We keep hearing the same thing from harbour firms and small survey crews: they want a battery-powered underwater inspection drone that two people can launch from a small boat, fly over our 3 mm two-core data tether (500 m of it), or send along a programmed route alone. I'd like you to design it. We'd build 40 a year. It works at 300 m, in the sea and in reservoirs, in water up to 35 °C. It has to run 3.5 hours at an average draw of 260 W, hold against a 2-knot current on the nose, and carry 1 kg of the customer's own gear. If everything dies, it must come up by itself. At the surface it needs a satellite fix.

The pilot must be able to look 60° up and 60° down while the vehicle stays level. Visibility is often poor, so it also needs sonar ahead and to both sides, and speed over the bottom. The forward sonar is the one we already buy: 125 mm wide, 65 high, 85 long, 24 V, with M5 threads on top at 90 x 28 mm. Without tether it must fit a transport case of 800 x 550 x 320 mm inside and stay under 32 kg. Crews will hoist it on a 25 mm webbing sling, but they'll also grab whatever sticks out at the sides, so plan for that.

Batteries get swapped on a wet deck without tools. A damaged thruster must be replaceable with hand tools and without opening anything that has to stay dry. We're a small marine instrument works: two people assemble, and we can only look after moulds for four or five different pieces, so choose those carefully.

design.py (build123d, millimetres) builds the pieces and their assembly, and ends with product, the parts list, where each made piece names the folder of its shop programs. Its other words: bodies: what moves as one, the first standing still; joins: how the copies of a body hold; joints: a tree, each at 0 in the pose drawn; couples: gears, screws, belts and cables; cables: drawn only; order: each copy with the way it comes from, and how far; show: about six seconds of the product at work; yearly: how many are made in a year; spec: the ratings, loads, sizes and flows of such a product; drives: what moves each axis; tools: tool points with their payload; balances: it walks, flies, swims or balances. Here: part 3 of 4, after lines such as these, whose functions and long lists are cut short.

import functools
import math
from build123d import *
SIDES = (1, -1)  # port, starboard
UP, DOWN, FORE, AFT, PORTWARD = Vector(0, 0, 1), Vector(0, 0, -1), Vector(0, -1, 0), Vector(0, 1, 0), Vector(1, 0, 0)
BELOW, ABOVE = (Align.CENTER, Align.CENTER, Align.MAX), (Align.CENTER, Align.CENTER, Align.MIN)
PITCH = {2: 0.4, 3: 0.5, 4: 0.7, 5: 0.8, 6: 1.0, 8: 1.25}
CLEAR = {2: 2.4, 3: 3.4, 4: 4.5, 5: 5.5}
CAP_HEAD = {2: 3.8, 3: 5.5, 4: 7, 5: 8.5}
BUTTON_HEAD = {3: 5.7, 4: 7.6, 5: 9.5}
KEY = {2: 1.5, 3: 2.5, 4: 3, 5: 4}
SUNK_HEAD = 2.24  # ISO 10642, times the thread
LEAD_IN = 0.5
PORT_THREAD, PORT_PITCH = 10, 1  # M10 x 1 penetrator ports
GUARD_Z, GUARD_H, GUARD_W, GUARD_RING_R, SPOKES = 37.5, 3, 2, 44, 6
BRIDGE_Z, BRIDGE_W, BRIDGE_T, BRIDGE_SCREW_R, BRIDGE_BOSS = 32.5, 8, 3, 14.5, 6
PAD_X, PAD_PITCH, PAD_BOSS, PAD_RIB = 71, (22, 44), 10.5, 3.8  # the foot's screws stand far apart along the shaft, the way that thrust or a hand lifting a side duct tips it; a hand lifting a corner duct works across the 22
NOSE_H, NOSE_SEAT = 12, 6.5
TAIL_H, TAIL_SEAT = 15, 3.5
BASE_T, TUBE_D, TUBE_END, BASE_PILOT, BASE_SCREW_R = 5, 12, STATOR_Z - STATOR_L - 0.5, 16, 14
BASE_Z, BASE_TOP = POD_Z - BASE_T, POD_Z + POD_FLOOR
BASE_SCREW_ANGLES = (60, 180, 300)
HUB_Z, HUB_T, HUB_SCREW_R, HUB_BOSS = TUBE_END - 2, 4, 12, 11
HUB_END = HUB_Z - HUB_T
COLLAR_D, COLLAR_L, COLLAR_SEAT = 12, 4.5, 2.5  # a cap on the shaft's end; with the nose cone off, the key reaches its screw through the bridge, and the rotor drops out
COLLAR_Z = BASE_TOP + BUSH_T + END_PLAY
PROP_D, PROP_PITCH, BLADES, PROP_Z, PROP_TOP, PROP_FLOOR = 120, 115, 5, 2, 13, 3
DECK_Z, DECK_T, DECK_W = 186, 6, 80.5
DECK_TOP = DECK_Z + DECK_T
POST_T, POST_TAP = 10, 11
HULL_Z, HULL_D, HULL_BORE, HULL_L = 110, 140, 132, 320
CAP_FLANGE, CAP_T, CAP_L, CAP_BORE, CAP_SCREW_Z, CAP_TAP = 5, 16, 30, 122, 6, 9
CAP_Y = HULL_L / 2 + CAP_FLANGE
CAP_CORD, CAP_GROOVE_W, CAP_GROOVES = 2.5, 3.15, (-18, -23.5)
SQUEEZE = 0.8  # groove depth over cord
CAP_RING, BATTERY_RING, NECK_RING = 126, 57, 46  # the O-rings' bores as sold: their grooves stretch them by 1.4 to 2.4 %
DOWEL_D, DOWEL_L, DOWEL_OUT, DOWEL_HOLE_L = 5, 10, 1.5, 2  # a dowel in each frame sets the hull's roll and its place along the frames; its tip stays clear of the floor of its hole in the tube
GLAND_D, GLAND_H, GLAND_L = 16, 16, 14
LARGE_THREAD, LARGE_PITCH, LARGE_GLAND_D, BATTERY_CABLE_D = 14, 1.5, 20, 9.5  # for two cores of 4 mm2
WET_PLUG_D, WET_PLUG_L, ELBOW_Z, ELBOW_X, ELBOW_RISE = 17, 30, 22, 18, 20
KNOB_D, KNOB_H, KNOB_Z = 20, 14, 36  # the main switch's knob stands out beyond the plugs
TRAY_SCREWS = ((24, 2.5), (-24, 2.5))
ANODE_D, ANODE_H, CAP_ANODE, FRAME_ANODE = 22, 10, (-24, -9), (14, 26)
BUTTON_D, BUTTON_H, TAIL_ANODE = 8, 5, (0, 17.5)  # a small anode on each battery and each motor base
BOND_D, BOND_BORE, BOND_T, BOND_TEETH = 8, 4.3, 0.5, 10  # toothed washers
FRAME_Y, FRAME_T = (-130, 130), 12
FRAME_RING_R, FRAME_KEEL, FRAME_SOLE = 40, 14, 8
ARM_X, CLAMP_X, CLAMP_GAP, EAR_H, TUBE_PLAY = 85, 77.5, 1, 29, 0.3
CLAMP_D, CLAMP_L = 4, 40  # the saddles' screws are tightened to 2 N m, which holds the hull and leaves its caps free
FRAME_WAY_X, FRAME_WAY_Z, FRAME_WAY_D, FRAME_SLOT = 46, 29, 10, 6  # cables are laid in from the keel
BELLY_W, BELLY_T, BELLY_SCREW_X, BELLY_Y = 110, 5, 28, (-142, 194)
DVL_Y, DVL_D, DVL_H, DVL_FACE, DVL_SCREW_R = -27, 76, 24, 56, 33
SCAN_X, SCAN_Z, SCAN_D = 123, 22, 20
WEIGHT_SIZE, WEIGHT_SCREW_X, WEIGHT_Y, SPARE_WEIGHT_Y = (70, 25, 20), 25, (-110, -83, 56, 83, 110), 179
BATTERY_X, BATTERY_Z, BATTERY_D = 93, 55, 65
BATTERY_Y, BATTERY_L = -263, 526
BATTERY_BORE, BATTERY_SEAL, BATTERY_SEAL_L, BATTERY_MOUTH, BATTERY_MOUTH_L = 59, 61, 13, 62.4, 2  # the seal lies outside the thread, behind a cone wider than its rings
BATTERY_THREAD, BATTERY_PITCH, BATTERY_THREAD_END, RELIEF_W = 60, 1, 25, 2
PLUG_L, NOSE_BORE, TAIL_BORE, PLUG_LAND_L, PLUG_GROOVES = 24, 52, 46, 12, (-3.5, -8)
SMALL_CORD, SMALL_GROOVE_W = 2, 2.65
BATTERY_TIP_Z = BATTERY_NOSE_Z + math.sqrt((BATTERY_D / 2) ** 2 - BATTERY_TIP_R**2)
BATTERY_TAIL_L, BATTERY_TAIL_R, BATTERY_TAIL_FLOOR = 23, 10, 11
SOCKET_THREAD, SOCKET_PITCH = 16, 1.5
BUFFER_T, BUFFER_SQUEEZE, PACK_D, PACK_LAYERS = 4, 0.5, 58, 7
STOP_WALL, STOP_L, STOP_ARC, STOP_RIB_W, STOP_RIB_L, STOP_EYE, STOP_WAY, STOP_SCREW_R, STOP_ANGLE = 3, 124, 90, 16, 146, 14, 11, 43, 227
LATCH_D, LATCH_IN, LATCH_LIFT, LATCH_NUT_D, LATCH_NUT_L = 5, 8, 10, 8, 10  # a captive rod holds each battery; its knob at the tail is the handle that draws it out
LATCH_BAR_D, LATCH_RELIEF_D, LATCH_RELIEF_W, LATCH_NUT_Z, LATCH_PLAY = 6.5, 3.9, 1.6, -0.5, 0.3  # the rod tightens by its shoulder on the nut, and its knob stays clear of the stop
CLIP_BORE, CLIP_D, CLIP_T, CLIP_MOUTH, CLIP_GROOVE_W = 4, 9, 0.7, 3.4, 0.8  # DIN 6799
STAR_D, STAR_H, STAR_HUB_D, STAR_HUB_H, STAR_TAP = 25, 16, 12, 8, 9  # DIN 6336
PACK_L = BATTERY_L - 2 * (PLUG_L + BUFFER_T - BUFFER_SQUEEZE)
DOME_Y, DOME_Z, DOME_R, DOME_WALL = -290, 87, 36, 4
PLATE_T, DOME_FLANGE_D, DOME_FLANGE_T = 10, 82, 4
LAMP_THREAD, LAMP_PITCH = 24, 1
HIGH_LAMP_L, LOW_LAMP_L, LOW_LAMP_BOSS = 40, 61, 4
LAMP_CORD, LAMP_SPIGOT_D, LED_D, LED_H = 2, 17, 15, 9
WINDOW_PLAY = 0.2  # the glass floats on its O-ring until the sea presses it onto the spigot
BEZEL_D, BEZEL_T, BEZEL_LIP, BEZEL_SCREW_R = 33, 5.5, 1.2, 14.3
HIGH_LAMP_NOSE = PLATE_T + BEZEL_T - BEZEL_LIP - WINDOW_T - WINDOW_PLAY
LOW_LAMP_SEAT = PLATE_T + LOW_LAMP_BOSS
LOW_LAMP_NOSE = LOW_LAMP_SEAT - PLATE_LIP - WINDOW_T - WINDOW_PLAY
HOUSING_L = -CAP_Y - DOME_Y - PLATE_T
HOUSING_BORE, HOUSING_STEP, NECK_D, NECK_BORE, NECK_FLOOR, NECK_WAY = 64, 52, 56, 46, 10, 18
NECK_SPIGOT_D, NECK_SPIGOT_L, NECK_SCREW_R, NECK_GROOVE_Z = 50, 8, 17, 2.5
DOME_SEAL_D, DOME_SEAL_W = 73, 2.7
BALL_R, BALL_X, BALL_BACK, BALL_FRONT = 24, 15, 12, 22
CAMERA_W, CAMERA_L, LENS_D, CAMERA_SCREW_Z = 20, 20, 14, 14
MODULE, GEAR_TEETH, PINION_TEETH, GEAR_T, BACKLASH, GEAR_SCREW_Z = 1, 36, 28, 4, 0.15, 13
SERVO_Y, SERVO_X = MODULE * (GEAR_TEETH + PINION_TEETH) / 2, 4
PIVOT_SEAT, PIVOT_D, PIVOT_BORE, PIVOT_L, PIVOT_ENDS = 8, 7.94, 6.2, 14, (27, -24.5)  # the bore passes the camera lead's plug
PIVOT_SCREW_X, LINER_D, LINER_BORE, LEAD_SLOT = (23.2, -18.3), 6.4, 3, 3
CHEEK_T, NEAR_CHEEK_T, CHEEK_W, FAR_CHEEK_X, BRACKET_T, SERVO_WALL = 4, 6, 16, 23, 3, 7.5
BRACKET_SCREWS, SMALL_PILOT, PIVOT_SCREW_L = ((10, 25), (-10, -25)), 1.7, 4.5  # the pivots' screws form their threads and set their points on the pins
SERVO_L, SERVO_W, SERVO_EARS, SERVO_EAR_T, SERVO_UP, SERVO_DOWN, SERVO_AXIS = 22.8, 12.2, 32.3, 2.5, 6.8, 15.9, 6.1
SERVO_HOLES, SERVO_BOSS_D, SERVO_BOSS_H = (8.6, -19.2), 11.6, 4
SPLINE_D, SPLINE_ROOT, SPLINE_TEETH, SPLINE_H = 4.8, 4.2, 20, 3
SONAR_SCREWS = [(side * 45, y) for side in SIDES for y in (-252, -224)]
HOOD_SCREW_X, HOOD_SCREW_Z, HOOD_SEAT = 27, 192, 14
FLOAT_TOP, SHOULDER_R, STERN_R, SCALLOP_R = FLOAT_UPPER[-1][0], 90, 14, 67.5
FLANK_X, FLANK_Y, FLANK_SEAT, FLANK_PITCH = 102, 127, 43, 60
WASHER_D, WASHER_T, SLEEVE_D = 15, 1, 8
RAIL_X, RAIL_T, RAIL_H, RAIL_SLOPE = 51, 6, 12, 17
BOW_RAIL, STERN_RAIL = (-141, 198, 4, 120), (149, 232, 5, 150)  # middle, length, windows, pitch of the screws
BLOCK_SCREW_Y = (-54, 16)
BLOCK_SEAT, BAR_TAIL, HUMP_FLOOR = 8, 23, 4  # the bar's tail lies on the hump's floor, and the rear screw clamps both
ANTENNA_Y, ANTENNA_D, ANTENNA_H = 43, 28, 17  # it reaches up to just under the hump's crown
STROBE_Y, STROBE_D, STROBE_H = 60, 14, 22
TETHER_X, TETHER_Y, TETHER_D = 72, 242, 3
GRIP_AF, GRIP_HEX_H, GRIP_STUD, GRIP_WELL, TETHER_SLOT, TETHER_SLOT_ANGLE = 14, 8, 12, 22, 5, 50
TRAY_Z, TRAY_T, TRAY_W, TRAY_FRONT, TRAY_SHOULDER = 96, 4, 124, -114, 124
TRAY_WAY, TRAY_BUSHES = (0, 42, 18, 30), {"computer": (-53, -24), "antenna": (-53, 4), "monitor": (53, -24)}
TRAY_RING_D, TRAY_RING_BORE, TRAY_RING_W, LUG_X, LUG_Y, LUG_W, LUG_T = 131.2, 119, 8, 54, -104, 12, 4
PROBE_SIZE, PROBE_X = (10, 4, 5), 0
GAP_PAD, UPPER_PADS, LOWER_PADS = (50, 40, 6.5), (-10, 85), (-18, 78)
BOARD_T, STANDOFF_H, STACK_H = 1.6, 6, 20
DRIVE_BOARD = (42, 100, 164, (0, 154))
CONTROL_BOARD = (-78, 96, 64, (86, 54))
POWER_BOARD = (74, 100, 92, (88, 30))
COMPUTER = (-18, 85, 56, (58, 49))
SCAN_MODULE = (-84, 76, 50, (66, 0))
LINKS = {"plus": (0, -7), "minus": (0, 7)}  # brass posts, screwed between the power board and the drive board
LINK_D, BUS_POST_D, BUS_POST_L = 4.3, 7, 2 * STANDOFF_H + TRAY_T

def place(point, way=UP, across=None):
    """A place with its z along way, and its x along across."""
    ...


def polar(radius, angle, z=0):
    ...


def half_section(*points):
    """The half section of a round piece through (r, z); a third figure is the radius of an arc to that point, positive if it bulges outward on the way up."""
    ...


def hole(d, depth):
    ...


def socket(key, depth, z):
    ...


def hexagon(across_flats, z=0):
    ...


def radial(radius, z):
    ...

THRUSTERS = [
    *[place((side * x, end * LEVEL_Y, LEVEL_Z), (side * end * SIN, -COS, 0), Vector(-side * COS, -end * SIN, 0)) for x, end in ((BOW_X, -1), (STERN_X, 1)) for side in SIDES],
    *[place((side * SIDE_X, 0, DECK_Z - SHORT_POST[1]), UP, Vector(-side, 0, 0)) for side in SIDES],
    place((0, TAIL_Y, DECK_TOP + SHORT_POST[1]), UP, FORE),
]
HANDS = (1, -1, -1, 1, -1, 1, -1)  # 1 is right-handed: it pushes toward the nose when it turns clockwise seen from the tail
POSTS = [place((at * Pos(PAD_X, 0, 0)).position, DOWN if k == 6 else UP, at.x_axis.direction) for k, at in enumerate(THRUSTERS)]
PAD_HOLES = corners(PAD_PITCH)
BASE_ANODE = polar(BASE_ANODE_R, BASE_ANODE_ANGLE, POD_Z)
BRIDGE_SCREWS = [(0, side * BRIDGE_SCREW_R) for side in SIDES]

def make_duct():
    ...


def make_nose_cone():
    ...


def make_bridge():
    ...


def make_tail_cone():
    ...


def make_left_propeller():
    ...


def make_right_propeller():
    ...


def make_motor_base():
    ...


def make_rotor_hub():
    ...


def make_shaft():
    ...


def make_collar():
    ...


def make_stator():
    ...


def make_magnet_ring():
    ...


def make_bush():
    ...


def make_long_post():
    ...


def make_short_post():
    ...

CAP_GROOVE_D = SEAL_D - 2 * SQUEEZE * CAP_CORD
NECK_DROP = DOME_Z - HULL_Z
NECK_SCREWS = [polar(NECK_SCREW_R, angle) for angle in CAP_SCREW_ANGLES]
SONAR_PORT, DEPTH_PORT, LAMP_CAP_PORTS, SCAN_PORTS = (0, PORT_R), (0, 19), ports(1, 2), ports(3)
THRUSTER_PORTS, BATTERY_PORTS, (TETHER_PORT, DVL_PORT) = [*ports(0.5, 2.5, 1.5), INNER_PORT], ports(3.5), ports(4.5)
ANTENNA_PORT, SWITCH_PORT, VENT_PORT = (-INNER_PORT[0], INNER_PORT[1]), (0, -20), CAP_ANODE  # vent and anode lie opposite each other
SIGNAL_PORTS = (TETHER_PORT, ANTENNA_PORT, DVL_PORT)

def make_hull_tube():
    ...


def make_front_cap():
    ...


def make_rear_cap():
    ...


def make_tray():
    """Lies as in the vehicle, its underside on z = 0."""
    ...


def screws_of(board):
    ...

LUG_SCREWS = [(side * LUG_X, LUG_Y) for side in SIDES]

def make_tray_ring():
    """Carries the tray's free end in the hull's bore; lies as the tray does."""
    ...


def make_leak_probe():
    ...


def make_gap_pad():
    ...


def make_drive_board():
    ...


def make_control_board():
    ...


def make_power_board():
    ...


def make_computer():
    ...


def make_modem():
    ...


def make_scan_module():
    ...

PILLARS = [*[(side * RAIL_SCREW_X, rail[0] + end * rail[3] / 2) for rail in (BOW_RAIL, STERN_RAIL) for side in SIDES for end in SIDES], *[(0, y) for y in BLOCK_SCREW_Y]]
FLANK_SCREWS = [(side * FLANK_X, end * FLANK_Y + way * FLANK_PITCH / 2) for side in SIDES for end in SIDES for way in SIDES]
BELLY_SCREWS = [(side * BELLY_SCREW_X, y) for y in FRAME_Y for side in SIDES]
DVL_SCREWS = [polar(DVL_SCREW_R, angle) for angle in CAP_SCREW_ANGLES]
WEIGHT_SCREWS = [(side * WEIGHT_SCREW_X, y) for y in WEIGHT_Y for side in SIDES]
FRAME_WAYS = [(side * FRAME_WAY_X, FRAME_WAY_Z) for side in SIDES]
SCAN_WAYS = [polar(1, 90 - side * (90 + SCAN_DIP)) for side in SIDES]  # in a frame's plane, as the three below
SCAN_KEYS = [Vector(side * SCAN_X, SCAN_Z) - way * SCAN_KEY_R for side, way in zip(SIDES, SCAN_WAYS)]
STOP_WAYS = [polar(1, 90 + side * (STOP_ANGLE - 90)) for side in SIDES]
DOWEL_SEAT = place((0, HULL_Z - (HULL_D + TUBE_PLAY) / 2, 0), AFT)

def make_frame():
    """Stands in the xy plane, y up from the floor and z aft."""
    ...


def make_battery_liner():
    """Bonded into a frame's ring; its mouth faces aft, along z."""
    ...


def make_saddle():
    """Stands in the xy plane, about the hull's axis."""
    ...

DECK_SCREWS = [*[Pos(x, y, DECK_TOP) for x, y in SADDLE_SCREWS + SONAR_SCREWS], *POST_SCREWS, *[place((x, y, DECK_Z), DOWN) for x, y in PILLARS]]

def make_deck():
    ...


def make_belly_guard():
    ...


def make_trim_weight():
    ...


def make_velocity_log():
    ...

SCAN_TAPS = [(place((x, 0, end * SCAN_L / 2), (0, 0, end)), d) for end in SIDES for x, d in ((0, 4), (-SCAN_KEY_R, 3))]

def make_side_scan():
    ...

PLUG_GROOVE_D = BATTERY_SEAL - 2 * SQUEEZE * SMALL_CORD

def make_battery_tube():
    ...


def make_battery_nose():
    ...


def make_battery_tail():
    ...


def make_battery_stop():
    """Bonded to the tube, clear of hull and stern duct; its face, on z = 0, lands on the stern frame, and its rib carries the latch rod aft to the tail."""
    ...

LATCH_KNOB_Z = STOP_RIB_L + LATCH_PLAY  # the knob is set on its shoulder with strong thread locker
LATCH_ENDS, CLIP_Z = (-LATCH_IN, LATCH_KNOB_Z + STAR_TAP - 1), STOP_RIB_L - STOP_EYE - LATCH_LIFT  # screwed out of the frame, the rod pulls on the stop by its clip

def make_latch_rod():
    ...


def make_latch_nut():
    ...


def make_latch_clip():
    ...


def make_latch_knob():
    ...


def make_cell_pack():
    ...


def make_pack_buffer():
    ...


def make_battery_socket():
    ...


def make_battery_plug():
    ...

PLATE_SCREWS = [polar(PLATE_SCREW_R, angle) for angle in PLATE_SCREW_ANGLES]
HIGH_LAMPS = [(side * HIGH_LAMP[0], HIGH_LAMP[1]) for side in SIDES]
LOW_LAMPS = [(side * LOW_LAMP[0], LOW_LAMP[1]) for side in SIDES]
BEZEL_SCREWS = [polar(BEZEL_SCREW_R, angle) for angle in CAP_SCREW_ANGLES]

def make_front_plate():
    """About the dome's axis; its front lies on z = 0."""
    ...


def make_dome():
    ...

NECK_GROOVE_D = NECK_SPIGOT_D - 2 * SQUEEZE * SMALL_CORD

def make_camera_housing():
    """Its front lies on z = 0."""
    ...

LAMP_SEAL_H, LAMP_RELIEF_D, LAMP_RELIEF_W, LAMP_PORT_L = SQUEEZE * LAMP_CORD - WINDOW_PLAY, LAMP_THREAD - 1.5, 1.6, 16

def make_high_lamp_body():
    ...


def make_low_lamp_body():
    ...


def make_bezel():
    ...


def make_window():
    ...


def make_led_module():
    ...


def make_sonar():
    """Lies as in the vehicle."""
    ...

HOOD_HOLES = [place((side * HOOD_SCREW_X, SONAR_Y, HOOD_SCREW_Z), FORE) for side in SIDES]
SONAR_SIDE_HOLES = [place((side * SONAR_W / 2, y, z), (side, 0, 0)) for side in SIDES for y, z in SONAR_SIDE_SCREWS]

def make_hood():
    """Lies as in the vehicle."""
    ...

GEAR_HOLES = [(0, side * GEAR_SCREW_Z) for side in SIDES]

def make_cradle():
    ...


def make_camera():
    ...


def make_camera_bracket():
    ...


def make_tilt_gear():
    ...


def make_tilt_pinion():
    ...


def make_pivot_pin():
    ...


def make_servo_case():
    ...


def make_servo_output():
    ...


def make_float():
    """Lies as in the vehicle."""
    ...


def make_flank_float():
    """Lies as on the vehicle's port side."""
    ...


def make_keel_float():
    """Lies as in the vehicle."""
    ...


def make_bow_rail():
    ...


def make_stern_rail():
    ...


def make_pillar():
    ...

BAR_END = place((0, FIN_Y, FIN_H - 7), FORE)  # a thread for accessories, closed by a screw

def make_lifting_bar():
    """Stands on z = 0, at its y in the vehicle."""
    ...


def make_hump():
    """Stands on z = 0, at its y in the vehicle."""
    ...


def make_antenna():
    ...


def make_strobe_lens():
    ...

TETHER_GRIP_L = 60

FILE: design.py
def make_tether_grip():
    with BuildPart() as grip:
        extrude(hexagon(GRIP_AF), GRIP_HEX_H)
        revolve(half_section((0, -GRIP_STUD), (PORT_THREAD / 2, -GRIP_STUD), (PORT_THREAD / 2, 0), (5, 35), (3, TETHER_GRIP_L), (0, TETHER_GRIP_L)), Axis.Z)
        Hole(TETHER_D / 2 + 0.1)
    return grip.part


# ---------------------------------------------------------------- standard parts


def make_cap_screw(d, length):
    with BuildPart() as screw:  # ISO 4762
        revolve(half_section((0, -length), (0.38 * d, -length), (d / 2, 0.12 * d - length), (d / 2, 0), (CAP_HEAD[d] / 2, 0), (CAP_HEAD[d] / 2, 0.9 * d), (CAP_HEAD[d] / 2 - 0.1 * d, d), (0, d)), Axis.Z)
        socket(KEY[d], 0.55 * d, d)
    return screw.part


def make_button_screw(d, length):
    with BuildPart() as screw:  # ISO 7380
        revolve(half_section((0, -length), (0.38 * d, -length), (d / 2, 0.12 * d - length), (d / 2, 0), (BUTTON_HEAD[d] / 2, 0), (BUTTON_HEAD[d] / 2, 0.08 * d), (0.42 * d, 0.55 * d, d), (0, 0.55 * d)), Axis.Z)
        socket(KEY[d - 1] if d > 3 else 2, 0.33 * d, 0.55 * d)
    return screw.part


def make_sunk_screw(d, length):
    with BuildPart() as screw:  # ISO 10642
        revolve(half_section((0, -length), (0.4 * d, -length), (d / 2, 0.1 * d - length), (d / 2, (1 - SUNK_HEAD) * d / 2), (SUNK_HEAD * d / 2, 0), (0, 0)), Axis.Z)
        socket(KEY[d - 1], 0.4 * d, 0)
    return screw.part


def make_tapping_screw(d, length):
    head, height = 1.9 * d, 0.83 * d
    with BuildPart() as screw:  # ISO 7049
        revolve(half_section((0, -length), (0.1 * d, -length), (d / 2, 0.8 * d - length), (d / 2, 0), (head / 2, 0), (head / 2, height / 2), (head / 3, height, d), (0, height)), Axis.Z)
        with Locations((0, 0, height)):
            with PolarLocations(0, 2, angular_range=180):
                Box(d, d / 5, height / 2, align=BELOW, mode=Mode.SUBTRACT)
    return screw.part


def make_grip_nut():
    with BuildPart() as nut:  # ISO 4035
        extrude(hexagon(16), 5)
        revolve(half_section((PORT_THREAD / 2, 0), (8, 0), (9.7, 1), (9.7, 4), (8, 5), (PORT_THREAD / 2, 5)), Axis.Z, mode=Mode.INTERSECT)
    return nut.part


def make_washer():
    with BuildPart() as washer:  # ISO 7093
        Cylinder(WASHER_D / 2, WASHER_T, align=ABOVE)
        Hole(5.3 / 2)
    return washer.part


def make_sleeve():
    with BuildPart() as sleeve:  # takes the screw's force past the foam
        Cylinder(SLEEVE_D / 2, FLANK_SEAT, align=ABOVE)
        Hole(5.3 / 2)
    return sleeve.part


def make_grommet(wall):
    r = FRAME_WAY_D / 2
    with BuildPart() as grommet:
        revolve(half_section((3, -wall - 1.5), (r, -wall - 1.5), (r + 0.8, -wall), (r, -wall), (r, 0), (r + 1.5, 0), (r + 1.5, 1.5), (3, 1.5)), Axis.Z)
    return grommet.part


def make_cable_liner():
    with BuildPart() as liner:  # slit, and pushed in over the camera's cable to keep it off the brass
        Cylinder(LINER_D / 2, PIVOT_L, align=ABOVE)
        Hole(LINER_BORE / 2)
    return liner.part


def make_insert(d, length):
    with BuildPart() as insert:
        Cylinder((d + 1) / 2, length, align=BELOW)
        hole(d, length)
    return insert.part


def make_standoff(height):
    with BuildPart() as standoff:
        extrude(hexagon(5.5), height)
        Cylinder(1.5, 6, align=BELOW)
        with Locations((0, 0, height)):
            hole(3, min(height - 1, 7))
    return standoff.part


def make_bus_post():
    with BuildPart() as post:
        Cylinder(BUS_POST_D / 2, BUS_POST_L, align=ABOVE)
        Hole(4 / 2)
    return post.part


def make_dowel():
    r = DOWEL_D / 2
    with BuildPart() as dowel:  # ISO 2338
        revolve(half_section((0, 0), (r - LEAD_IN, 0), (r, LEAD_IN), (r, DOWEL_L - LEAD_IN), (r - LEAD_IN, DOWEL_L), (0, DOWEL_L)), Axis.Z)
    return dowel.part


def make_o_ring(bore, cord):
    with BuildPart() as ring:
        Torus((bore + cord) / 2, cord / 2)
    return ring.part


def port_fitting(height, top_d, across_flats=GLAND_D, stud=PORT_THREAD):
    """A threaded body with a hexagon, which holds its own face O-ring."""
    with BuildPart() as fitting:
        extrude(hexagon(across_flats), 6)
        Cylinder(top_d / 2, height, align=ABOVE)
        Cylinder(stud / 2, GLAND_L, align=BELOW)
    return fitting.part


def make_penetrator(cable, across_flats=GLAND_D, stud=PORT_THREAD):
    with BuildPart() as penetrator:
        add(port_fitting(GLAND_H, across_flats - 3, across_flats, stud))
        Hole(cable / 2 + 0.1)
    return penetrator.part


def make_vent_plug():
    with BuildPart() as plug:
        revolve(half_section((0, -10), (PORT_THREAD / 2, -10), (PORT_THREAD / 2, 0), (6.5, 0), (6.5, 1.2), (5.5, 2.2), (0, 2.2)), Axis.Z)
        socket(5, 4, 2.2)
    return plug.part


def make_depth_sensor():
    with BuildPart() as sensor:
        add(port_fitting(8, 12))
        with Locations((0, 0, 8)):
            hole(4, 2)
    return sensor.part


def make_main_switch():
    with BuildPart() as switch:
        add(port_fitting(KNOB_Z, 12))
        with Locations((0, 0, KNOB_Z)):
            Cylinder(KNOB_D / 2, KNOB_H, align=ABOVE)
            with PolarLocations(KNOB_D / 2 + 1, 6):
                Cylinder(3, KNOB_H, align=ABOVE, mode=Mode.SUBTRACT)
    return switch.part


def make_wet_socket():
    return port_fitting(16, 12)


def make_wet_plug():
    with BuildPart() as plug:
        revolve(half_section((6, 6), (WET_PLUG_D / 2, 6), (WET_PLUG_D / 2, 20), (6, 22), (4, WET_PLUG_L), (0, WET_PLUG_L), (0, 16), (6, 16)), Axis.Z)
    return plug.part


def make_sonar_plug():
    with BuildPart() as plug:  # right-angled, its cable leaves toward +x
        revolve(half_section((6, 6), (WET_PLUG_D / 2, 6), (WET_PLUG_D / 2, ELBOW_Z + 5), (0, ELBOW_Z + 5), (0, 16), (6, 16)), Axis.Z)
        with Locations(place((0, 0, ELBOW_Z), PORTWARD)):
            Cylinder(4, ELBOW_X, align=ABOVE)
    return plug.part


def make_cap_washer():
    with BuildPart() as washer:  # DIN 6798 A, pressed flat
        Cylinder(BOND_D / 2, BOND_T, align=ABOVE)
        Hole(BOND_BORE / 2)
        with PolarLocations(BOND_D / 2, BOND_TEETH):
            Box(1.4, 0.5, BOND_T, align=ABOVE, mode=Mode.SUBTRACT)
    return washer.part


def make_button_anode():
    with BuildPart() as anode:
        Cylinder(BUTTON_D / 2, BUTTON_H, align=ABOVE)
        Hole(3.2 / 2)
    return anode.part


def make_anode():
    with BuildPart() as anode:
        Cone(ANODE_D / 2, ANODE_D / 2 - 2, ANODE_H, align=ABOVE)
        Hole(CLEAR[5] / 2)
    return anode.part


# ---------------------------------------------------------------- where the copies stand

BOW_CAP, STERN_CAP = place((0, -CAP_Y, HULL_Z), FORE), place((0, CAP_Y, HULL_Z), AFT, Vector(-1, 0, 0))
PLATE, EYE = place((0, DOME_Y, DOME_Z), FORE), Pos(0, DOME_Y, DOME_Z)
HOUSING = PLATE * Pos(0, 0, -PLATE_T)
SERVO = EYE * place((SERVO_X, SERVO_Y, 0), (1, 0, 0), UP)
GEAR, PINION = EYE * place((BALL_X, 0, 0), (1, 0, 0)), EYE * place((BALL_X, SERVO_Y, 0), (1, 0, 0)) * Rot(0, 0, 180 / PINION_TEETH)
PIVOTS = [EYE * place((x, 0, 0), -side * PORTWARD) for x, side in zip(PIVOT_ENDS, SIDES)]
FRAMES = [place((0, y, 0), AFT, -PORTWARD) for y in FRAME_Y]
LAMPS = [PLATE * Pos(x, y, -seat) for lamps, seat in ((HIGH_LAMPS, PLATE_T), (LOW_LAMPS, LOW_LAMP_SEAT)) for x, y in lamps]
LAMP_NOSES, LAMP_LENGTHS = [HIGH_LAMP_NOSE] * 2 + [LOW_LAMP_NOSE] * 2, [HIGH_LAMP_L] * 2 + [LOW_LAMP_L] * 2
LAMP_PORTS = [at * place((0, 0, -length), DOWN) for at, length in zip(LAMPS, LAMP_LENGTHS)]
BATTERY_NOSES = [place((side * BATTERY_X, BATTERY_Y, BATTERY_Z), FORE) for side in SIDES]
BATTERY_TAILS = [place((side * BATTERY_X, BATTERY_Y + BATTERY_L, BATTERY_Z), AFT, Vector(-side, 0, 0)) for side in SIDES]
BATTERY_SOCKETS = [at * Pos(0, 0, BATTERY_TAIL_L) for at in BATTERY_TAILS]
RAILS = {rail: [Pos(side * RAIL_X, rail[0], FLOAT_TOP) * Rot(0, 0, 90 - 90 * side) for side in SIDES] for rail in (BOW_RAIL, STERN_RAIL)}
BELLY_Z, TRAY_TOP, FLIP = FRAME_KEEL - BELLY_T, TRAY_Z + TRAY_T, Rot(180, 0, 0)
UPPER_Z, LOWER_Z = TRAY_TOP + STANDOFF_H, TRAY_Z - STANDOFF_H
MODEM_Z = LOWER_Z - BOARD_T - STACK_H
UPPER_SCREWS, LOWER_SCREWS = screws_of(DRIVE_BOARD) + screws_of(CONTROL_BOARD), screws_of(POWER_BOARD) + screws_of(COMPUTER)
STOP_Y = FRAME_Y[1] + FRAME_T / 2
ANODES = [STERN_CAP * Pos(CAP_ANODE), *[at * place((*FRAME_ANODE, end * FRAME_T / 2), (0, 0, end)) for at, end in zip(FRAMES, (-1, 1))]]
BUTTON_ANODES = [*[at * Pos(BASE_ANODE) for at in THRUSTERS], *[at * Pos(TAIL_ANODE) for at in BATTERY_SOCKETS]]
CAP_WASHERS = [cap * at for cap in (BOW_CAP, STERN_CAP) for at in radial(HULL_D / 2, -CAP_FLANGE - CAP_SCREW_Z)]
NECK_WASHERS = [BOW_CAP * Pos(point + (0, NECK_DROP, -CAP_T)) * FLIP for point in NECK_SCREWS]
BATTERY_STOPS = [place((side * BATTERY_X, STOP_Y, BATTERY_Z), AFT, Vector(way.X, 0, way.Y)) for side, way in zip(SIDES, STOP_WAYS)]
LATCHES = [at * Pos(STOP_SCREW_R, 0) for at in BATTERY_STOPS]
BUS_POSTS = [Pos(x, DRIVE_BOARD[0] + y, LOWER_Z) for x, y in LINKS.values()]
PROBE_AT = Vector(PROBE_X, TRAY_FRONT, HULL_Z - TRAY_RING_D / 2 + 0.6)


def bow_port(point):
    return BOW_CAP * Pos(*point)


def stern_port(point):
    return STERN_CAP * Pos(-point[0], point[1])


def outside_frames(points):
    """On the bow frame's front and on the stern frame's back."""
    return [place((x, y + end * FRAME_T / 2, z), end * AFT) for end, y in zip((-1, 1), FRAME_Y) for x, z, *_ in points]


def on_thrusters(*places):
    return [thruster * at for thruster in THRUSTERS for at in places or (Pos(),)]


PLACES = {
    "Frame": FRAMES,
    "Saddle": [at * Pos(0, HULL_Z) for at in FRAMES],
    "Battery liner": [at * Pos(side * BATTERY_X, BATTERY_Z) for at in FRAMES for side in SIDES],
    "Deck": [Pos(0, 0, DECK_Z)],
    "Belly guard": [Pos(0, 0, BELLY_Z)],
    "Trim weight": [Pos(0, y, FRAME_KEEL) for y in WEIGHT_Y],
    "Velocity log": [Pos(0, DVL_Y, FRAME_KEEL)],
    "Side scan": [place((side * SCAN_X, sum(FRAME_Y) / 2, SCAN_Z), FORE, Vector(way.X, 0, way.Y)) for side, way in zip(SIDES, SCAN_WAYS)],
    "Hull tube": [place((0, 0, HULL_Z), FORE)],

    "Dowel": [at * DOWEL_SEAT * Pos(0, 0, DOWEL_OUT - DOWEL_L) for at in FRAMES],
    "Front cap": [BOW_CAP],
    "Rear cap": [STERN_CAP],
    "Cap ring": [cap * Pos(0, 0, z - CAP_GROOVE_W / 2) for cap in (BOW_CAP, STERN_CAP) for z in CAP_GROOVES],
    "Small penetrator": LAMP_PORTS,
    "Large penetrator": [*map(stern_port, BATTERY_PORTS)],
    "Vent plug": [*[at * Pos(0, 0, BATTERY_TIP_Z) for at in BATTERY_NOSES], stern_port(VENT_PORT)],
    "Depth sensor": [bow_port(DEPTH_PORT)],
    "Main switch": [stern_port(SWITCH_PORT)],
    **{name: [*map(stern_port, THRUSTER_PORTS)] for name in ("Thruster socket", "Thruster plug")},
    "Signal socket": [*map(stern_port, SIGNAL_PORTS), *map(bow_port, (*SCAN_PORTS, *LAMP_CAP_PORTS, SONAR_PORT))],
    "Signal plug": [*map(stern_port, SIGNAL_PORTS), *map(bow_port, (*SCAN_PORTS, *LAMP_CAP_PORTS))],
    "Sonar plug": [bow_port(SONAR_PORT) * Rot(0, 0, ELBOW_RISE)],
    "Tether grip": [Pos(TETHER_X, TETHER_Y, DECK_TOP)],
    "Grip nut": [Pos(TETHER_X, TETHER_Y, DECK_Z) * FLIP],
    "Anode": ANODES,
    "Button anode": BUTTON_ANODES,
    "Cap washer": CAP_WASHERS + NECK_WASHERS,
    "Tray": [Pos(0, 0, TRAY_Z)],
    "Tray ring": [Pos(0, 0, TRAY_Z)],
    "Leak probe": [Pos(PROBE_AT)],
    "Bus post": BUS_POSTS,
    "Gap pad": [*[Pos(0, y, TRAY_TOP) for y in UPPER_PADS], *[Pos(0, y, TRAY_Z) * FLIP for y in LOWER_PADS]],
    "Drive board": [Pos(0, DRIVE_BOARD[0], UPPER_Z)],
    "Control board": [Pos(0, CONTROL_BOARD[0], UPPER_Z)],
    "Power board": [Pos(0, POWER_BOARD[0], LOWER_Z) * FLIP],
    "Computer": [Pos(0, COMPUTER[0], LOWER_Z) * FLIP],
    "Modem": [Pos(0, COMPUTER[0], MODEM_Z) * FLIP],
    "Scan module": [Pos(0, SCAN_MODULE[0], TRAY_Z) * FLIP],
    "Standoff": [*[Pos(x, y, TRAY_TOP) for x, y in UPPER_SCREWS], *[Pos(x, y, TRAY_Z) * FLIP for x, y in LOWER_SCREWS]],
    "Long standoff": [Pos(x, y, LOWER_Z - BOARD_T) * FLIP for x, y in screws_of(COMPUTER)],
    "Battery tube": [at * Pos(0, 0, -BATTERY_L / 2) for at in BATTERY_NOSES],
    "Battery nose": BATTERY_NOSES,
    "Battery tail": BATTERY_TAILS,
    "Battery stop": BATTERY_STOPS,
    "Latch nut": [at * Pos(0, 0, LATCH_NUT_Z) for at in LATCHES],
    "Latch rod": LATCHES,
    "Latch clip": [at * Pos(0, 0, CLIP_Z - (CLIP_GROOVE_W + CLIP_T) / 2) * Rot(0, 0, 180) for at in LATCHES],
    "Latch knob": [at * Pos(0, 0, LATCH_KNOB_Z) for at in LATCHES],
    "Battery ring": [at * Pos(0, 0, z - SMALL_GROOVE_W / 2) for at in BATTERY_NOSES + BATTERY_TAILS for z in PLUG_GROOVES],
    "Cell pack": [at * Pos(0, 0, -(BATTERY_L + PACK_L) / 2) for at in BATTERY_TAILS],
    "Pack buffer": [at * Pos(0, 0, -PLUG_L - BUFFER_T) for at in BATTERY_NOSES + BATTERY_TAILS],
    "Battery socket": BATTERY_SOCKETS,
    "Battery plug": BATTERY_SOCKETS,
    "Camera housing": [HOUSING],
    "Neck ring": [HOUSING * Pos(0, 0, -HOUSING_L - NECK_GROOVE_Z - SMALL_GROOVE_W / 2)],
    "Dome ring": [HOUSING * Pos(0, 0, (0.5 - SQUEEZE) * SMALL_CORD)],
    "Dome": [PLATE],
    "Front plate": [PLATE],
    "High lamp body": LAMPS[:2],
    "Low lamp body": LAMPS[2:],
    "LED module": [at * Pos(0, 0, nose - LED_H - 0.5) for at, nose in zip(LAMPS, LAMP_NOSES)],
    "Lamp ring": [at * Pos(0, 0, nose - LAMP_SEAL_H + LAMP_CORD / 2) for at, nose in zip(LAMPS, LAMP_NOSES)],
    "Window": [at * Pos(0, 0, nose + WINDOW_PLAY) for at, nose in zip(LAMPS, LAMP_NOSES)],
    "Bezel": [PLATE * Pos(x, y) for x, y in HIGH_LAMPS],
    "Camera bracket": [EYE],
    "Cradle": [EYE],
    "Camera": [EYE],
    "Tilt gear": [GEAR],
    "Tilt pinion": [PINION],
    "Pivot pin": PIVOTS,
    "Cable liner": PIVOTS[1:],
    "Servo case": [SERVO],
    "Servo output": [PINION * Pos(0, 0, SERVO_X - BALL_X)],
    "Sonar": [Pos()],
    "Hood": [Pos()],
    "Float": [Pos()],
    "Flank float": [Rot(0, 0, 90 - 90 * side) for side in SIDES],
    "Keel float": [Pos()],
    "Washer": [Pos(x, y, DECK_Z - FLANK_SEAT) * FLIP for x, y in FLANK_SCREWS],
    "Sleeve": [Pos(x, y, DECK_Z) * FLIP for x, y in FLANK_SCREWS],
    "Frame grommet": [FRAMES[k] * Pos(*FRAME_WAYS[way], FRAME_T / 2) for k, way in ((0, 0), (0, 1), (1, 0))],
    "Tray grommet": [Pos(x, y, TRAY_TOP) for x, y in TRAY_BUSHES.values()],
    "Pillar": [Pos(x, y, DECK_TOP) for x, y in PILLARS],
    "Bow rail": RAILS[BOW_RAIL],
    "Stern rail": RAILS[STERN_RAIL],
    "Lifting bar": [Pos(0, 0, FLOAT_TOP)],
    "Hump": [Pos(0, 0, FLOAT_TOP)],
    "Antenna": [Pos(0, ANTENNA_Y, FLOAT_TOP)],
    "Strobe lens": [Pos(0, STROBE_Y, FLOAT_TOP + STROBE_H)],
    "Long post": POSTS[:4],
    "Short post": POSTS[4:],
    **{name: on_thrusters() for name in ("Duct", "Nose cone", "Tail cone", "Motor base", "Stator", "Magnet ring", "Rotor hub", "Shaft")},
    "Right propeller": [at for at, hand in zip(THRUSTERS, HANDS) if hand > 0],
    "Left propeller": [at for at, hand in zip(THRUSTERS, HANDS) if hand < 0],
    "Collar": on_thrusters(Pos(0, 0, COLLAR_Z)),
    "Bridge": on_thrusters(Pos(0, 0, BRIDGE_Z)),
    "Bush": on_thrusters(Pos(0, 0, BASE_TOP), Pos(0, 0, TUBE_END) * FLIP),
    "Insert": on_thrusters(*[place((PAD_X, y, z), (1, 0, 0)) for y, z in PAD_HOLES]),
    "Collar screw": on_thrusters(Pos(0, 0, COLLAR_Z + COLLAR_L)),
    "Base screw": on_thrusters(*[Pos(polar(BASE_SCREW_R, angle, BASE_TOP)) for angle in BASE_SCREW_ANGLES]),
    "Propeller screw": on_thrusters(*[Pos(side * HUB_SCREW_R, 0, HUB_END - PROP_FLOOR - TAIL_SEAT) * FLIP for side in SIDES]),
    "Bridge screw": on_thrusters(*[Pos(x, y, BRIDGE_Z + BRIDGE_T) for x, y in BRIDGE_SCREWS]),
    "Nose screw": on_thrusters(Pos(0, 0, GUARD_Z + NOSE_SEAT)),
    "Foot screw": on_thrusters(*[place((PAD_X + POST_T, y, z), (1, 0, 0)) for y, z in PAD_HOLES]),
    "Deck screw": DECK_SCREWS,
    "Clamp screw": [Pos(side * CLAMP_X, y, HULL_Z + CLAMP_GAP + EAR_H) for y in FRAME_Y for side in SIDES],
    "Scan screw": outside_frames([(side * SCAN_X, SCAN_Z) for side in SIDES]),
    "Key screw": outside_frames(SCAN_KEYS),
    "Belly screw": [Pos(x, y, BELLY_Z) * FLIP for x, y in WEIGHT_SCREWS + BELLY_SCREWS],
    "Log screw": [Pos(point + (0, DVL_Y, BELLY_Z)) * FLIP for point in DVL_SCREWS],
    "Cap screw": [at * Pos(0, 0, BOND_T) for at in CAP_WASHERS],
    "Neck screw": [at * Pos(0, 0, BOND_T) for at in NECK_WASHERS],
    "Button screw": [at * Pos(0, 0, BUTTON_H) for at in BUTTON_ANODES],
    "Anode screw": [at * Pos(0, 0, ANODE_H) for at in ANODES],
    "Bus screw": [at * end for end in (Pos(0, 0, BUS_POST_L + BOARD_T), Pos(0, 0, -BOARD_T) * FLIP) for at in BUS_POSTS],
    "Tray screw": [STERN_CAP * Pos(x, y, -CAP_T - TRAY_T) * FLIP for x, y in TRAY_SCREWS],
    "Ring screw": [Pos(x, y, TRAY_Z - LUG_T) * FLIP for x, y in LUG_SCREWS],
    "Board screw": [*[Pos(x, y, UPPER_Z + BOARD_T) for x, y in UPPER_SCREWS], *[Pos(x, y, LOWER_Z - BOARD_T) * FLIP for x, y in screws_of(POWER_BOARD)],
                    *[Pos(x, y, MODEM_Z - BOARD_T) * FLIP for x, y in screws_of(COMPUTER)]],
    "Module screw": [Pos(x, y, TRAY_Z - 3) * FLIP for x, y in screws_of(SCAN_MODULE)],
    "Plate screw": [PLATE * Pos(point) for point in PLATE_SCREWS],
    "Bezel screw": [PLATE * Pos(point + (x, y, BEZEL_T)) for x, y in HIGH_LAMPS for point in BEZEL_SCREWS],
    "Bracket screw": [HOUSING * Pos(x, y, BRACKET_T - HOUSING_STEP) for x, y in BRACKET_SCREWS],
    "Small screw": [*[SERVO * Pos(x, 0, SERVO_EAR_T) for x in SERVO_HOLES], *[EYE * place((0, BALL_BACK + 1.6, side * CAMERA_SCREW_Z), AFT) for side in SIDES], *[GEAR * Pos(x, y, GEAR_T) for x, y in GEAR_HOLES]],
    "Pivot screw": [EYE * Pos(x, 0, PIVOT_D / 2 + PIVOT_SCREW_L) for x in PIVOT_SCREW_X],
    "Pinion screw": [PINION * Pos(0, 0, GEAR_T)],
    "Hood screw": [at * Pos(0, 0, HOOD_SEAT) for at in HOOD_HOLES],
    "Blank screw": [*SONAR_SIDE_HOLES, Pos(0, 0, FLOAT_TOP) * BAR_END],
    "Flank screw": [Pos(x, y, DECK_Z - FLANK_SEAT - WASHER_T) * FLIP for x, y in FLANK_SCREWS],
    "Rail screw": [Pos(x, y, FLOAT_TOP) for x, y in PILLARS[:8]],
    "Block screw": [Pos(0, y, FLOAT_TOP + BLOCK_SEAT) for y in BLOCK_SCREW_Y],
}


def copies(name, shape):
    return [at * shape for at in PLACES[name]]


if __name__ == "__main__":
    assembly = Compound(children=[
        *copies("Frame", make_frame()),  # Frame
        *copies("Saddle", make_saddle()),  # Saddle
        *copies("Battery liner", make_battery_liner()),  # Battery liner
        *copies("Deck", make_deck()),  # Deck
        *copies("Belly guard", make_belly_guard()),  # Belly guard
        *copies("Trim weight", make_trim_weight()),  # Trim weight
        *copies("Velocity log", make_velocity_log()),  # Velocity log
        *copies("Side scan", make_side_scan()),  # Side scan
        *copies("Hull tube", make_hull_tube()),  # Hull tube
        *copies("Dowel", make_dowel()),  # Dowel
        *copies("Front cap", make_front_cap()),  # Front cap
        *copies("Rear cap", make_rear_cap()),  # Rear cap
        *copies("Cap ring", make_o_ring(CAP_GROOVE_D, CAP_CORD)),  # Cap ring
        *copies("Small penetrator", make_penetrator(4)),  # Small penetrator
        *copies("Large penetrator", make_penetrator(BATTERY_CABLE_D, LARGE_GLAND_D, LARGE_THREAD)),  # Large penetrator
        *copies("Vent plug", make_vent_plug()),  # Vent plug
        *copies("Depth sensor", make_depth_sensor()),  # Depth sensor
        *copies("Main switch", make_main_switch()),  # Main switch
        *copies("Thruster socket", make_wet_socket()),  # Thruster socket
        *copies("Thruster plug", make_wet_plug()),  # Thruster plug
        *copies("Signal socket", make_wet_socket()),  # Signal socket
        *copies("Signal plug", make_wet_plug()),  # Signal plug
        *copies("Sonar plug", make_sonar_plug()),  # Sonar plug
        *copies("Tether grip", make_tether_grip()),  # Tether grip
        *copies("Grip nut", make_grip_nut()),  # Grip nut
        *copies("Anode", make_anode()),  # Anode
        *copies("Button anode", make_button_anode()),  # Button anode
        *copies("Cap washer", make_cap_washer()),  # Cap washer
        *copies("Tray", make_tray()),  # Tray
        *copies("Tray ring", make_tray_ring()),  # Tray ring
        *copies("Leak probe", make_leak_probe()),  # Leak probe
        *copies("Bus post", make_bus_post()),  # Bus post
        *copies("Gap pad", make_gap_pad()),  # Gap pad
        *copies("Drive board", make_drive_board()),  # Drive board
        *copies("Control board", make_control_board()),  # Control board
        *copies("Power board", make_power_board()),  # Power board
        *copies("Computer", make_computer()),  # Computer
        *copies("Modem", make_modem()),  # Modem
        *copies("Scan module", make_scan_module()),  # Scan module
        *copies("Standoff", make_standoff(STANDOFF_H)),  # Standoff
        *copies("Long standoff", make_standoff(STACK_H)),  # Long standoff
        *copies("Battery tube", make_battery_tube()),  # Battery tube
        *copies("Battery nose", make_battery_nose()),  # Battery nose
        *copies("Battery tail", make_battery_tail()),  # Battery tail
        *copies("Battery stop", make_battery_stop()),  # Battery stop
        *copies("Latch nut", make_latch_nut()),  # Latch nut
        *copies("Latch rod", make_latch_rod()),  # Latch rod
        *copies("Latch clip", make_latch_clip()),  # Latch clip
        *copies("Latch knob", make_latch_knob()),  # Latch knob
        *copies("Battery ring", make_o_ring(PLUG_GROOVE_D, SMALL_CORD)),  # Battery ring
        *copies("Cell pack", make_cell_pack()),  # Cell pack
        *copies("Pack buffer", make_pack_buffer()),  # Pack buffer
        *copies("Battery socket", make_battery_socket()),  # Battery socket
        *copies("Battery plug", make_battery_plug()),  # Battery plug
        *copies("Camera housing", make_camera_housing()),  # Camera housing
        *copies("Neck ring", make_o_ring(NECK_GROOVE_D, SMALL_CORD)),  # Neck ring
        *copies("Dome ring", make_o_ring(DOME_SEAL_D - SMALL_CORD, SMALL_CORD)),  # Dome ring
        *copies("Dome", make_dome()),  # Dome
        *copies("Front plate", make_front_plate()),  # Front plate
        *copies("High lamp body", make_high_lamp_body()),  # High lamp body
        *copies("Low lamp body", make_low_lamp_body()),  # Low lamp body
        *copies("LED module", make_led_module()),  # LED module
        *copies("Lamp ring", make_o_ring(LAMP_SPIGOT_D, LAMP_CORD)),  # Lamp ring
        *copies("Window", make_window()),  # Window
        *copies("Bezel", make_bezel()),  # Bezel
        *copies("Camera bracket", make_camera_bracket()),  # Camera bracket
        *copies("Cradle", make_cradle()),  # Cradle
        *copies("Camera", make_camera()),  # Camera
        *copies("Tilt gear", make_tilt_gear()),  # Tilt gear
        *copies("Tilt pinion", make_tilt_pinion()),  # Tilt pinion
        *copies("Pivot pin", make_pivot_pin()),  # Pivot pin
        *copies("Cable liner", make_cable_liner()),  # Cable liner
        *copies("Servo case", make_servo_case()),  # Servo case
        *copies("Servo output", make_servo_output()),  # Servo output
        *copies("Sonar", make_sonar()),  # Sonar
        *copies("Hood", make_hood()),  # Hood
        *copies("Float", make_float()),  # Float
        *copies("Flank float", make_flank_float()),  # Flank float
        *copies("Keel float", make_keel_float()),  # Keel float
        *copies("Washer", make_washer()),  # Washer
        *copies("Sleeve", make_sleeve()),  # Sleeve
        *copies("Frame grommet", make_grommet(FRAME_T)),  # Frame grommet
        *copies("Tray grommet", make_grommet(TRAY_T)),  # Tray grommet
        *copies("Pillar", make_pillar()),  # Pillar
        *copies("Bow rail", make_bow_rail()),  # Bow rail
        *copies("Stern rail", make_stern_rail()),  # Stern rail
        *copies("Lifting bar", make_lifting_bar()),  # Lifting bar
        *copies("Hump", make_hump()),  # Hump
        *copies("Antenna", make_antenna()),  # Antenna
        *copies("Strobe lens", make_strobe_lens()),  # Strobe lens
        *copies("Long post", make_long_post()),  # Long post
        *copies("Short post", make_short_post()),  # Short post
        *copies("Duct", make_duct()),  # Duct
        *copies("Nose cone", make_nose_cone()),  # Nose cone
        *copies("Tail cone", make_tail_cone()),  # Tail cone
        *copies("Motor base", make_motor_base()),  # Motor base
        *copies("Stator", make_stator()),  # Stator
        *copies("Magnet ring", make_magnet_ring()),  # Magnet ring
        *copies("Rotor hub", make_rotor_hub()),  # Rotor hub
        *copies("Shaft", make_shaft()),  # Shaft
        *copies("Right propeller", make_right_propeller()),  # Right propeller
        *copies("Left propeller", make_left_propeller()),  # Left propeller
        *copies("Collar", make_collar()),  # Collar
        *copies("Bridge", make_bridge()),  # Bridge
        *copies("Bush", make_bush()),  # Bush
        *copies("Insert", make_insert(4, 6)),  # Insert
        *copies("Collar screw", make_button_screw(3, 8)),  # Collar screw
        *copies("Base screw", make_cap_screw(3, 8)),  # Base screw
        *copies("Propeller screw", make_cap_screw(3, 10)),  # Propeller screw
        *copies("Bridge screw", make_tapping_screw(2.9, 9.5)),  # Bridge screw
        *copies("Nose screw", make_cap_screw(3, 12)),  # Nose screw
        *copies("Foot screw", make_cap_screw(4, 16)),  # Foot screw
        *copies("Deck screw", make_sunk_screw(5, 16)),  # Deck screw
        *copies("Clamp screw", make_cap_screw(CLAMP_D, CLAMP_L)),  # Clamp screw
        *copies("Scan screw", make_button_screw(4, 20)),  # Scan screw
        *copies("Key screw", make_button_screw(3, 20)),  # Key screw
        *copies("Belly screw", make_button_screw(5, 12)),  # Belly screw
        *copies("Log screw", make_button_screw(4, 12)),  # Log screw
        *copies("Cap screw", make_button_screw(4, 10)),  # Cap screw
        *copies("Neck screw", make_cap_screw(4, 16)),  # Neck screw
        *copies("Anode screw", make_cap_screw(5, 16)),  # Anode screw
        *copies("Button screw", make_cap_screw(3, 10)),  # Button screw
        *copies("Bus screw", make_cap_screw(4, 8)),  # Bus screw
        *copies("Tray screw", make_cap_screw(5, 10)),  # Tray screw
        *copies("Ring screw", make_cap_screw(3, 8)),  # Ring screw
        *copies("Board screw", make_cap_screw(3, 6)),  # Board screw
        *copies("Module screw", make_cap_screw(3, 8)),  # Module screw
        *copies("Plate screw", make_button_screw(5, 20)),  # Plate screw
        *copies("Bezel screw", make_cap_screw(2, 10)),  # Bezel screw
        *copies("Bracket screw", make_cap_screw(3, 8)),  # Bracket screw
        *copies("Small screw", make_tapping_screw(2.2, 9.5)),  # Small screw
        *copies("Pivot screw", make_tapping_screw(2.2, PIVOT_SCREW_L)),  # Pivot screw
        *copies("Pinion screw", make_cap_screw(2, 5)),  # Pinion screw
        *copies("Hood screw", make_button_screw(4, 20)),  # Hood screw
        *copies("Blank screw", make_button_screw(4, 6)),  # Blank screw
        *copies("Flank screw", make_cap_screw(5, 50)),  # Flank screw
        *copies("Rail screw", make_sunk_screw(4, 12)),  # Rail screw
        *copies("Block screw", make_cap_screw(4, 20)),  # Block screw
    ])


# ---------------------------------------------------------------- product


def made(name, material, finish, **more):
    return {name: {"folder": name.lower().replace(" ", "_"), "material": material, "finish": finish, **more}}


def unit(bought, material, finish, grams, *threads):
    return {"bought": bought, "material": material, "finish": finish, "grams": grams, **({"threads": list(threads)} if threads else {})}


def thread(male, d, start, end, pitch=None):
    return {"male": male, "d": d, "pitch": pitch or PITCH[d], "from": list(start), "to": list(end)}


def tapped_at(at, d, depth):
    return thread(False, d, at.position, (at * Pos(0, 0, -depth)).position)


def stainless(standard):
    return {"bought": standard, "material": "stainless steel 316", "finish": "stainless steel"}


def blackened(standard):
    return {**stainless(standard), "finish": "blackened steel"}


def o_ring(bore, cord):
    return {"bought": f"ORING {bore:g}x{cord:g}", "material": "rubber NBR", "finish": "black rubber"}


def standoff(height, grams):
    return unit(f"hexagon spacer with stud, M3 x {height}, brass", "brass", "brass", grams, thread(True, 3, (0, 0, 0), (0, 0, -6)), tapped_at(Pos(0, 0, height), 3, min(height - 1, 7)))


ALLOY, BLACK, NYLON = "aluminium 6061-T6", "black anodised", "#202225 plastic"
PORT_STUD = thread(True, PORT_THREAD, (0, 0, 0), (0, 0, -GLAND_L), PORT_PITCH)
PLUG_THREAD = thread(True, BATTERY_THREAD, (0, 0, -PLUG_LAND_L - RELIEF_W), (0, 0, -PLUG_L), BATTERY_PITCH)
# 0.09 N m/A and 0.76 ohm, a motor constant of 0.10: standing, the rated 0.6 N m at 1450 rpm takes 18.8 V, which an empty pack still gives, and the peak at 1780 rpm 24.3 V. It reaches 2200 rpm only under way
MOTOR = "frameless outer-rotor brushless motor 30 x 36 with a stack of 30, potted for flooded use, 25 V, 0.6 N m, 0.9 N m at its peak of 10 A"
TILT_SERVO = "micro servo with metal gears and potentiometer, 5 V 0.8 A, 0.18 N m"
BATTERY_CONNECTOR = "wet-mate power connector M16, 2 poles, 60 V 40 A"
# The plugs are fitted in the workshop, with solder contacts and a screwed collet that seals on the jacket: a motor's lead goes through its base and duct first, and comes out again without being cut
THRUSTER_CONNECTOR = "underwater bulkhead connector M10 x 1 with O-ring, locking sleeve and field-attachable plug, 3 poles, 300 V 15 A"
SIGNAL_CONNECTOR = "underwater bulkhead connector M10 x 1 with O-ring, locking sleeve and field-attachable plug, 6 poles, 300 V 2 A"
BEACON = "potted satellite antenna with acoustic beacon and strobe, 5 V 1.5 W"
PIECES = {
    **{key: value for name in ("Frame", "Saddle", "Deck", "Hull tube", "Front cap", "Rear cap", "Camera housing", "Bow rail", "Stern rail", "Long post", "Short post", "Motor base") for key, value in made(name, ALLOY, BLACK).items()},
    **{key: value for name in ("Nose cone", "Tail cone", "Right propeller", "Left propeller", "Hood", "Hump", "Cradle", "Camera bracket", "Tray ring", "Battery stop", "Battery liner") for key, value in made(name, "PA12", NYLON).items()},
    **made("Duct", "PA6-GF30", NYLON),
    **made("Float", "foam", "#f2451e paint"),
    **made("Flank float", "foam", "#202225 paint"),
    **made("Keel float", "foam", "#202225 paint"),
    **made("Pillar", ALLOY, BLACK),
    **made("Lifting bar", ALLOY, BLACK),
    **made("Front plate", ALLOY, BLACK, threads=[thread(False, LAMP_THREAD, (x, y, -seat), (x, y, depth - seat), LAMP_PITCH) for lamps, seat, depth in ((HIGH_LAMPS, PLATE_T, PLATE_T), (LOW_LAMPS, LOW_LAMP_SEAT, LOW_LAMP_NOSE - 0.4)) for x, y in lamps]),
    **made("High lamp body", ALLOY, BLACK, threads=[thread(True, LAMP_THREAD, (0, 0, LAMP_RELIEF_W), (0, 0, HIGH_LAMP_NOSE - LAMP_SEAL_H), LAMP_PITCH)]),
    **made("Low lamp body", ALLOY, BLACK, threads=[thread(True, LAMP_THREAD, (0, 0, LAMP_RELIEF_W), (0, 0, LOW_LAMP_NOSE - LAMP_SEAL_H), LAMP_PITCH)]),
    **made("Bezel", ALLOY, "#b0703c anodised"),
    **made("Battery tube", ALLOY, BLACK, threads=[thread(False, BATTERY_THREAD, (0, 0, end * (BATTERY_L / 2 - BATTERY_SEAL_L)), (0, 0, end * (BATTERY_L / 2 - BATTERY_THREAD_END)), BATTERY_PITCH) for end in SIDES]),
    **made("Battery nose", ALLOY, BLACK, threads=[PLUG_THREAD]),
    **made("Battery tail", ALLOY, BLACK, threads=[PLUG_THREAD]),
    **made("Pack buffer", "rubber EPDM", "black rubber"),
    **made("Dome", "acrylic", "clear"),
    **made("Belly guard", "acetal (POM)", "black plastic"),
    **made("Trim weight", "stainless steel 316", "stainless steel"),
    **made("Shaft", "stainless steel 316", "stainless steel"),
    **made("Rotor hub", "stainless steel 316", "stainless steel"),  # like the shaft that is pressed into it: no anode reaches a rotor
    **made("Latch rod", "stainless steel 316", "stainless steel"),
    **made("Collar", "stainless steel 316", "stainless steel"),
    **made("Bridge", "stainless steel 316", "stainless steel"),
    **made("Pivot pin", "brass C360", "brass"),
    **made("Tilt gear", "acetal (POM)", "black plastic"),
    **made("Tilt pinion", "acetal (POM)", "black plastic"),
    **made("Tray", "aluminium 1050-H14", BLACK),  # spreads and radiates the boards' heat; its tab is bedded on the rear cap in thermal paste
    **{key: value for name in ("Drive board", "Control board", "Power board") for key, value in made(name, "FR4", "green").items()},
    "Stator": unit(MOTOR, "laminated steel and copper in epoxy", "dark green plastic", 131),
    "Magnet ring": unit(MOTOR, "coated steel sleeve with neodymium magnets", "nickel", 82),

    "Bush": unit("flanged plain bush 6 x 8 x 6, flange 12, plastic, for use under water (takes up 0.1 %)", "PPS plastic with solid lubricant", "dark grey plastic", 0.35),
    "Servo case": unit(TILT_SERVO, "pa6, glass-filled", "black plastic", 12.7),
    "Servo output": unit(TILT_SERVO, "brass", "brass", 0.7, tapped_at(Pos(0, 0, SERVO_UP + SERVO_BOSS_H + SPLINE_H), 2, 5)),
    "Camera": unit("HD board camera with M12 lens, USB on a lead with a plug of 1 mm pitch, 5 V 1 W", "aluminium and glass", "black plastic", 18),
    "LED module": unit("LED module with reflector on a metal-core board, 12 V 8 W", "aluminium", "chrome", 3),
    "Window": unit("toughened glass window 22.4 x 3", "glass", "clear", 3),
    "Sonar": unit("multibeam imaging sonar 720 kHz, 300 m, 24 V 16 W", "anodised aluminium and polyurethane", "#16181a plastic", 1200, *[tapped_at(Pos(x, y, DECK_Z), 5, 12) for x, y in SONAR_SCREWS], *[tapped_at(at, 4, 8) for at in HOOD_HOLES + SONAR_SIDE_HOLES]),
    "Velocity log": unit("Doppler velocity log 1 MHz with altimeter, 300 m, 24 V 3 W", "anodised aluminium and polyurethane", "black plastic", 250, *[tapped_at(place(point, DOWN), 4, 9) for point in DVL_SCREWS]),
    "Side scan": unit("side-scan transducer bar 450 kHz, potted", "polyurethane and ceramic", "black plastic", 185, *[tapped_at(at, d, 10) for at, d in SCAN_TAPS]),
    "Scan module": unit("side-scan sonar electronics module, 5 V 5 W", "aluminium", "aluminium", 80),
    "Computer": unit("embedded computer 85 x 56, two Ethernet and four USB ports on latching wire-to-board headers, 5 V 8 W", "FR4", "green", 60),
    "Modem": unit("two-wire tether modem with Ethernet switch, on wire-to-board headers, 5 V 3 W", "FR4", "blue", 35),
    "Cell pack": unit("lithium-ion battery pack 7S7P 18650 with cells of 3 Ah, 25.2 V 21 Ah 529 Wh, with protection board, thermistor and 40 A fuse", "cells in plastic holders and shrink sleeve", "blue plastic", 2400),
    "Battery socket": unit(BATTERY_CONNECTOR, "anodised aluminium", BLACK, 22, thread(True, SOCKET_THREAD, (0, 0, 0), (0, 0, -14), SOCKET_PITCH)),
    "Battery plug": unit(BATTERY_CONNECTOR, "polyurethane", "black plastic", 20),
    "Thruster socket": unit(THRUSTER_CONNECTOR, "anodised aluminium", BLACK, 10, PORT_STUD),
    "Thruster plug": unit(THRUSTER_CONNECTOR, "polyurethane", "black plastic", 5),
    "Signal socket": unit(SIGNAL_CONNECTOR, "anodised aluminium", BLACK, 10, PORT_STUD),
    "Signal plug": unit(SIGNAL_CONNECTOR, "polyurethane", "black plastic", 5),
    "Sonar plug": unit(SIGNAL_CONNECTOR, "polyurethane", "black plastic", 6),
    "Tether grip": unit("cable grip M10 x 1 with bend boot, anchors the strength yarn of a 3 mm cable", "anodised aluminium and polyurethane", "black plastic", 8, thread(True, PORT_THREAD, (0, 0, 0), (0, 0, -GRIP_STUD), PORT_PITCH)),
    "Grip nut": stainless("ISO4035 M10x1"),
    "Antenna": unit(BEACON, "polyurethane", "black plastic", 25),
    "Strobe lens": unit(BEACON, "polycarbonate", "#f3d9d2 plastic", 1),
    "Small penetrator": unit("cable gland penetrator M10 x 1 with O-ring, cable 4 mm, 300 m", "anodised aluminium", BLACK, 10, PORT_STUD),
    "Large penetrator": unit("cable gland penetrator M14 x 1.5 with O-ring, cable 9.5 mm, 300 m", "anodised aluminium", BLACK, 14, thread(True, LARGE_THREAD, (0, 0, 0), (0, 0, -GLAND_L), LARGE_PITCH)),
    "Vent plug": unit("vent and relief plug M10 x 1 with O-ring, 300 m", "anodised aluminium", "aluminium", 3, thread(True, PORT_THREAD, (0, 0, 0), (0, 0, -10), PORT_PITCH)),
    "Depth sensor": unit("depth and temperature sensor M10 x 1 with O-ring, 30 bar, 3.3 V", "anodised aluminium", "red anodised", 9, PORT_STUD),
    "Main switch": unit("sealed rotary switch M10 x 1 with O-ring, 300 m, 120 V 5 A", "anodised aluminium", "red anodised", 24, PORT_STUD),
    # Every wet aluminium piece has a metal path to zinc. Threads, countersinks and the seats of anodes, toothed washers, clamp screws, plate screws and block screws are masked in anodising.
    #   Rear cap's anode: by the cap screws to hull tube and front cap, by the neck screws to the camera housing, and on to front plate and lamps.
    #   Frames' anodes: by the clamp screws to the saddles, by countersunk screws to deck, posts, pillars and rails, and by the block screws to the lifting bar. Each battery, through its end threads, and each motor base has a button of its own.
    "Anode": unit("zinc anode disc 22 x 10", "zinc", "zinc", 21),
    "Button anode": unit("zinc button anode 8 x 5, hole 3.2", "zinc", "zinc", 1.5),
    "Cap washer": unit("serrated washer DIN 6798 A, M4, 8 x 0.5", "stainless steel 316", "stainless steel", 0.14),
    "Latch nut": unit("solid threaded insert M5 in M8 x 10", "stainless steel 316", "stainless steel", 2.4, thread(True, LATCH_NUT_D, (0, 0, 0), (0, 0, -LATCH_NUT_L)), tapped_at(Pos(), LATCH_D, LATCH_NUT_L)),
    "Latch clip": stainless(f"DIN6799 {CLIP_BORE}"),
    "Latch knob": unit("star knob 25, M5 stainless threaded bush, DIN 6336", "pa6, glass-filled", "black plastic", 5.8, tapped_at(FLIP, LATCH_D, STAR_TAP)),
    "Leak probe": unit("leak probe with sponge tip, self-adhesive, 10 x 4 x 5", "FR4 and sponge", "yellow plastic", 0.2),
    "Bus post": unit("round spacer M4 x 16, threaded through, outside 7, tinned brass", "brass", "nickel", 3.5, thread(False, 4, (0, 0, 0), (0, 0, BUS_POST_L))),
    "Dowel": stainless("ISO2338 5x10"),
    "Standoff": standoff(STANDOFF_H, 1.3),
    "Long standoff": standoff(STACK_H, 4.2),
    "Cap ring": o_ring(CAP_RING, CAP_CORD),  # these three are drawn as they lie, stretched onto their grooves
    "Battery ring": o_ring(BATTERY_RING, SMALL_CORD),
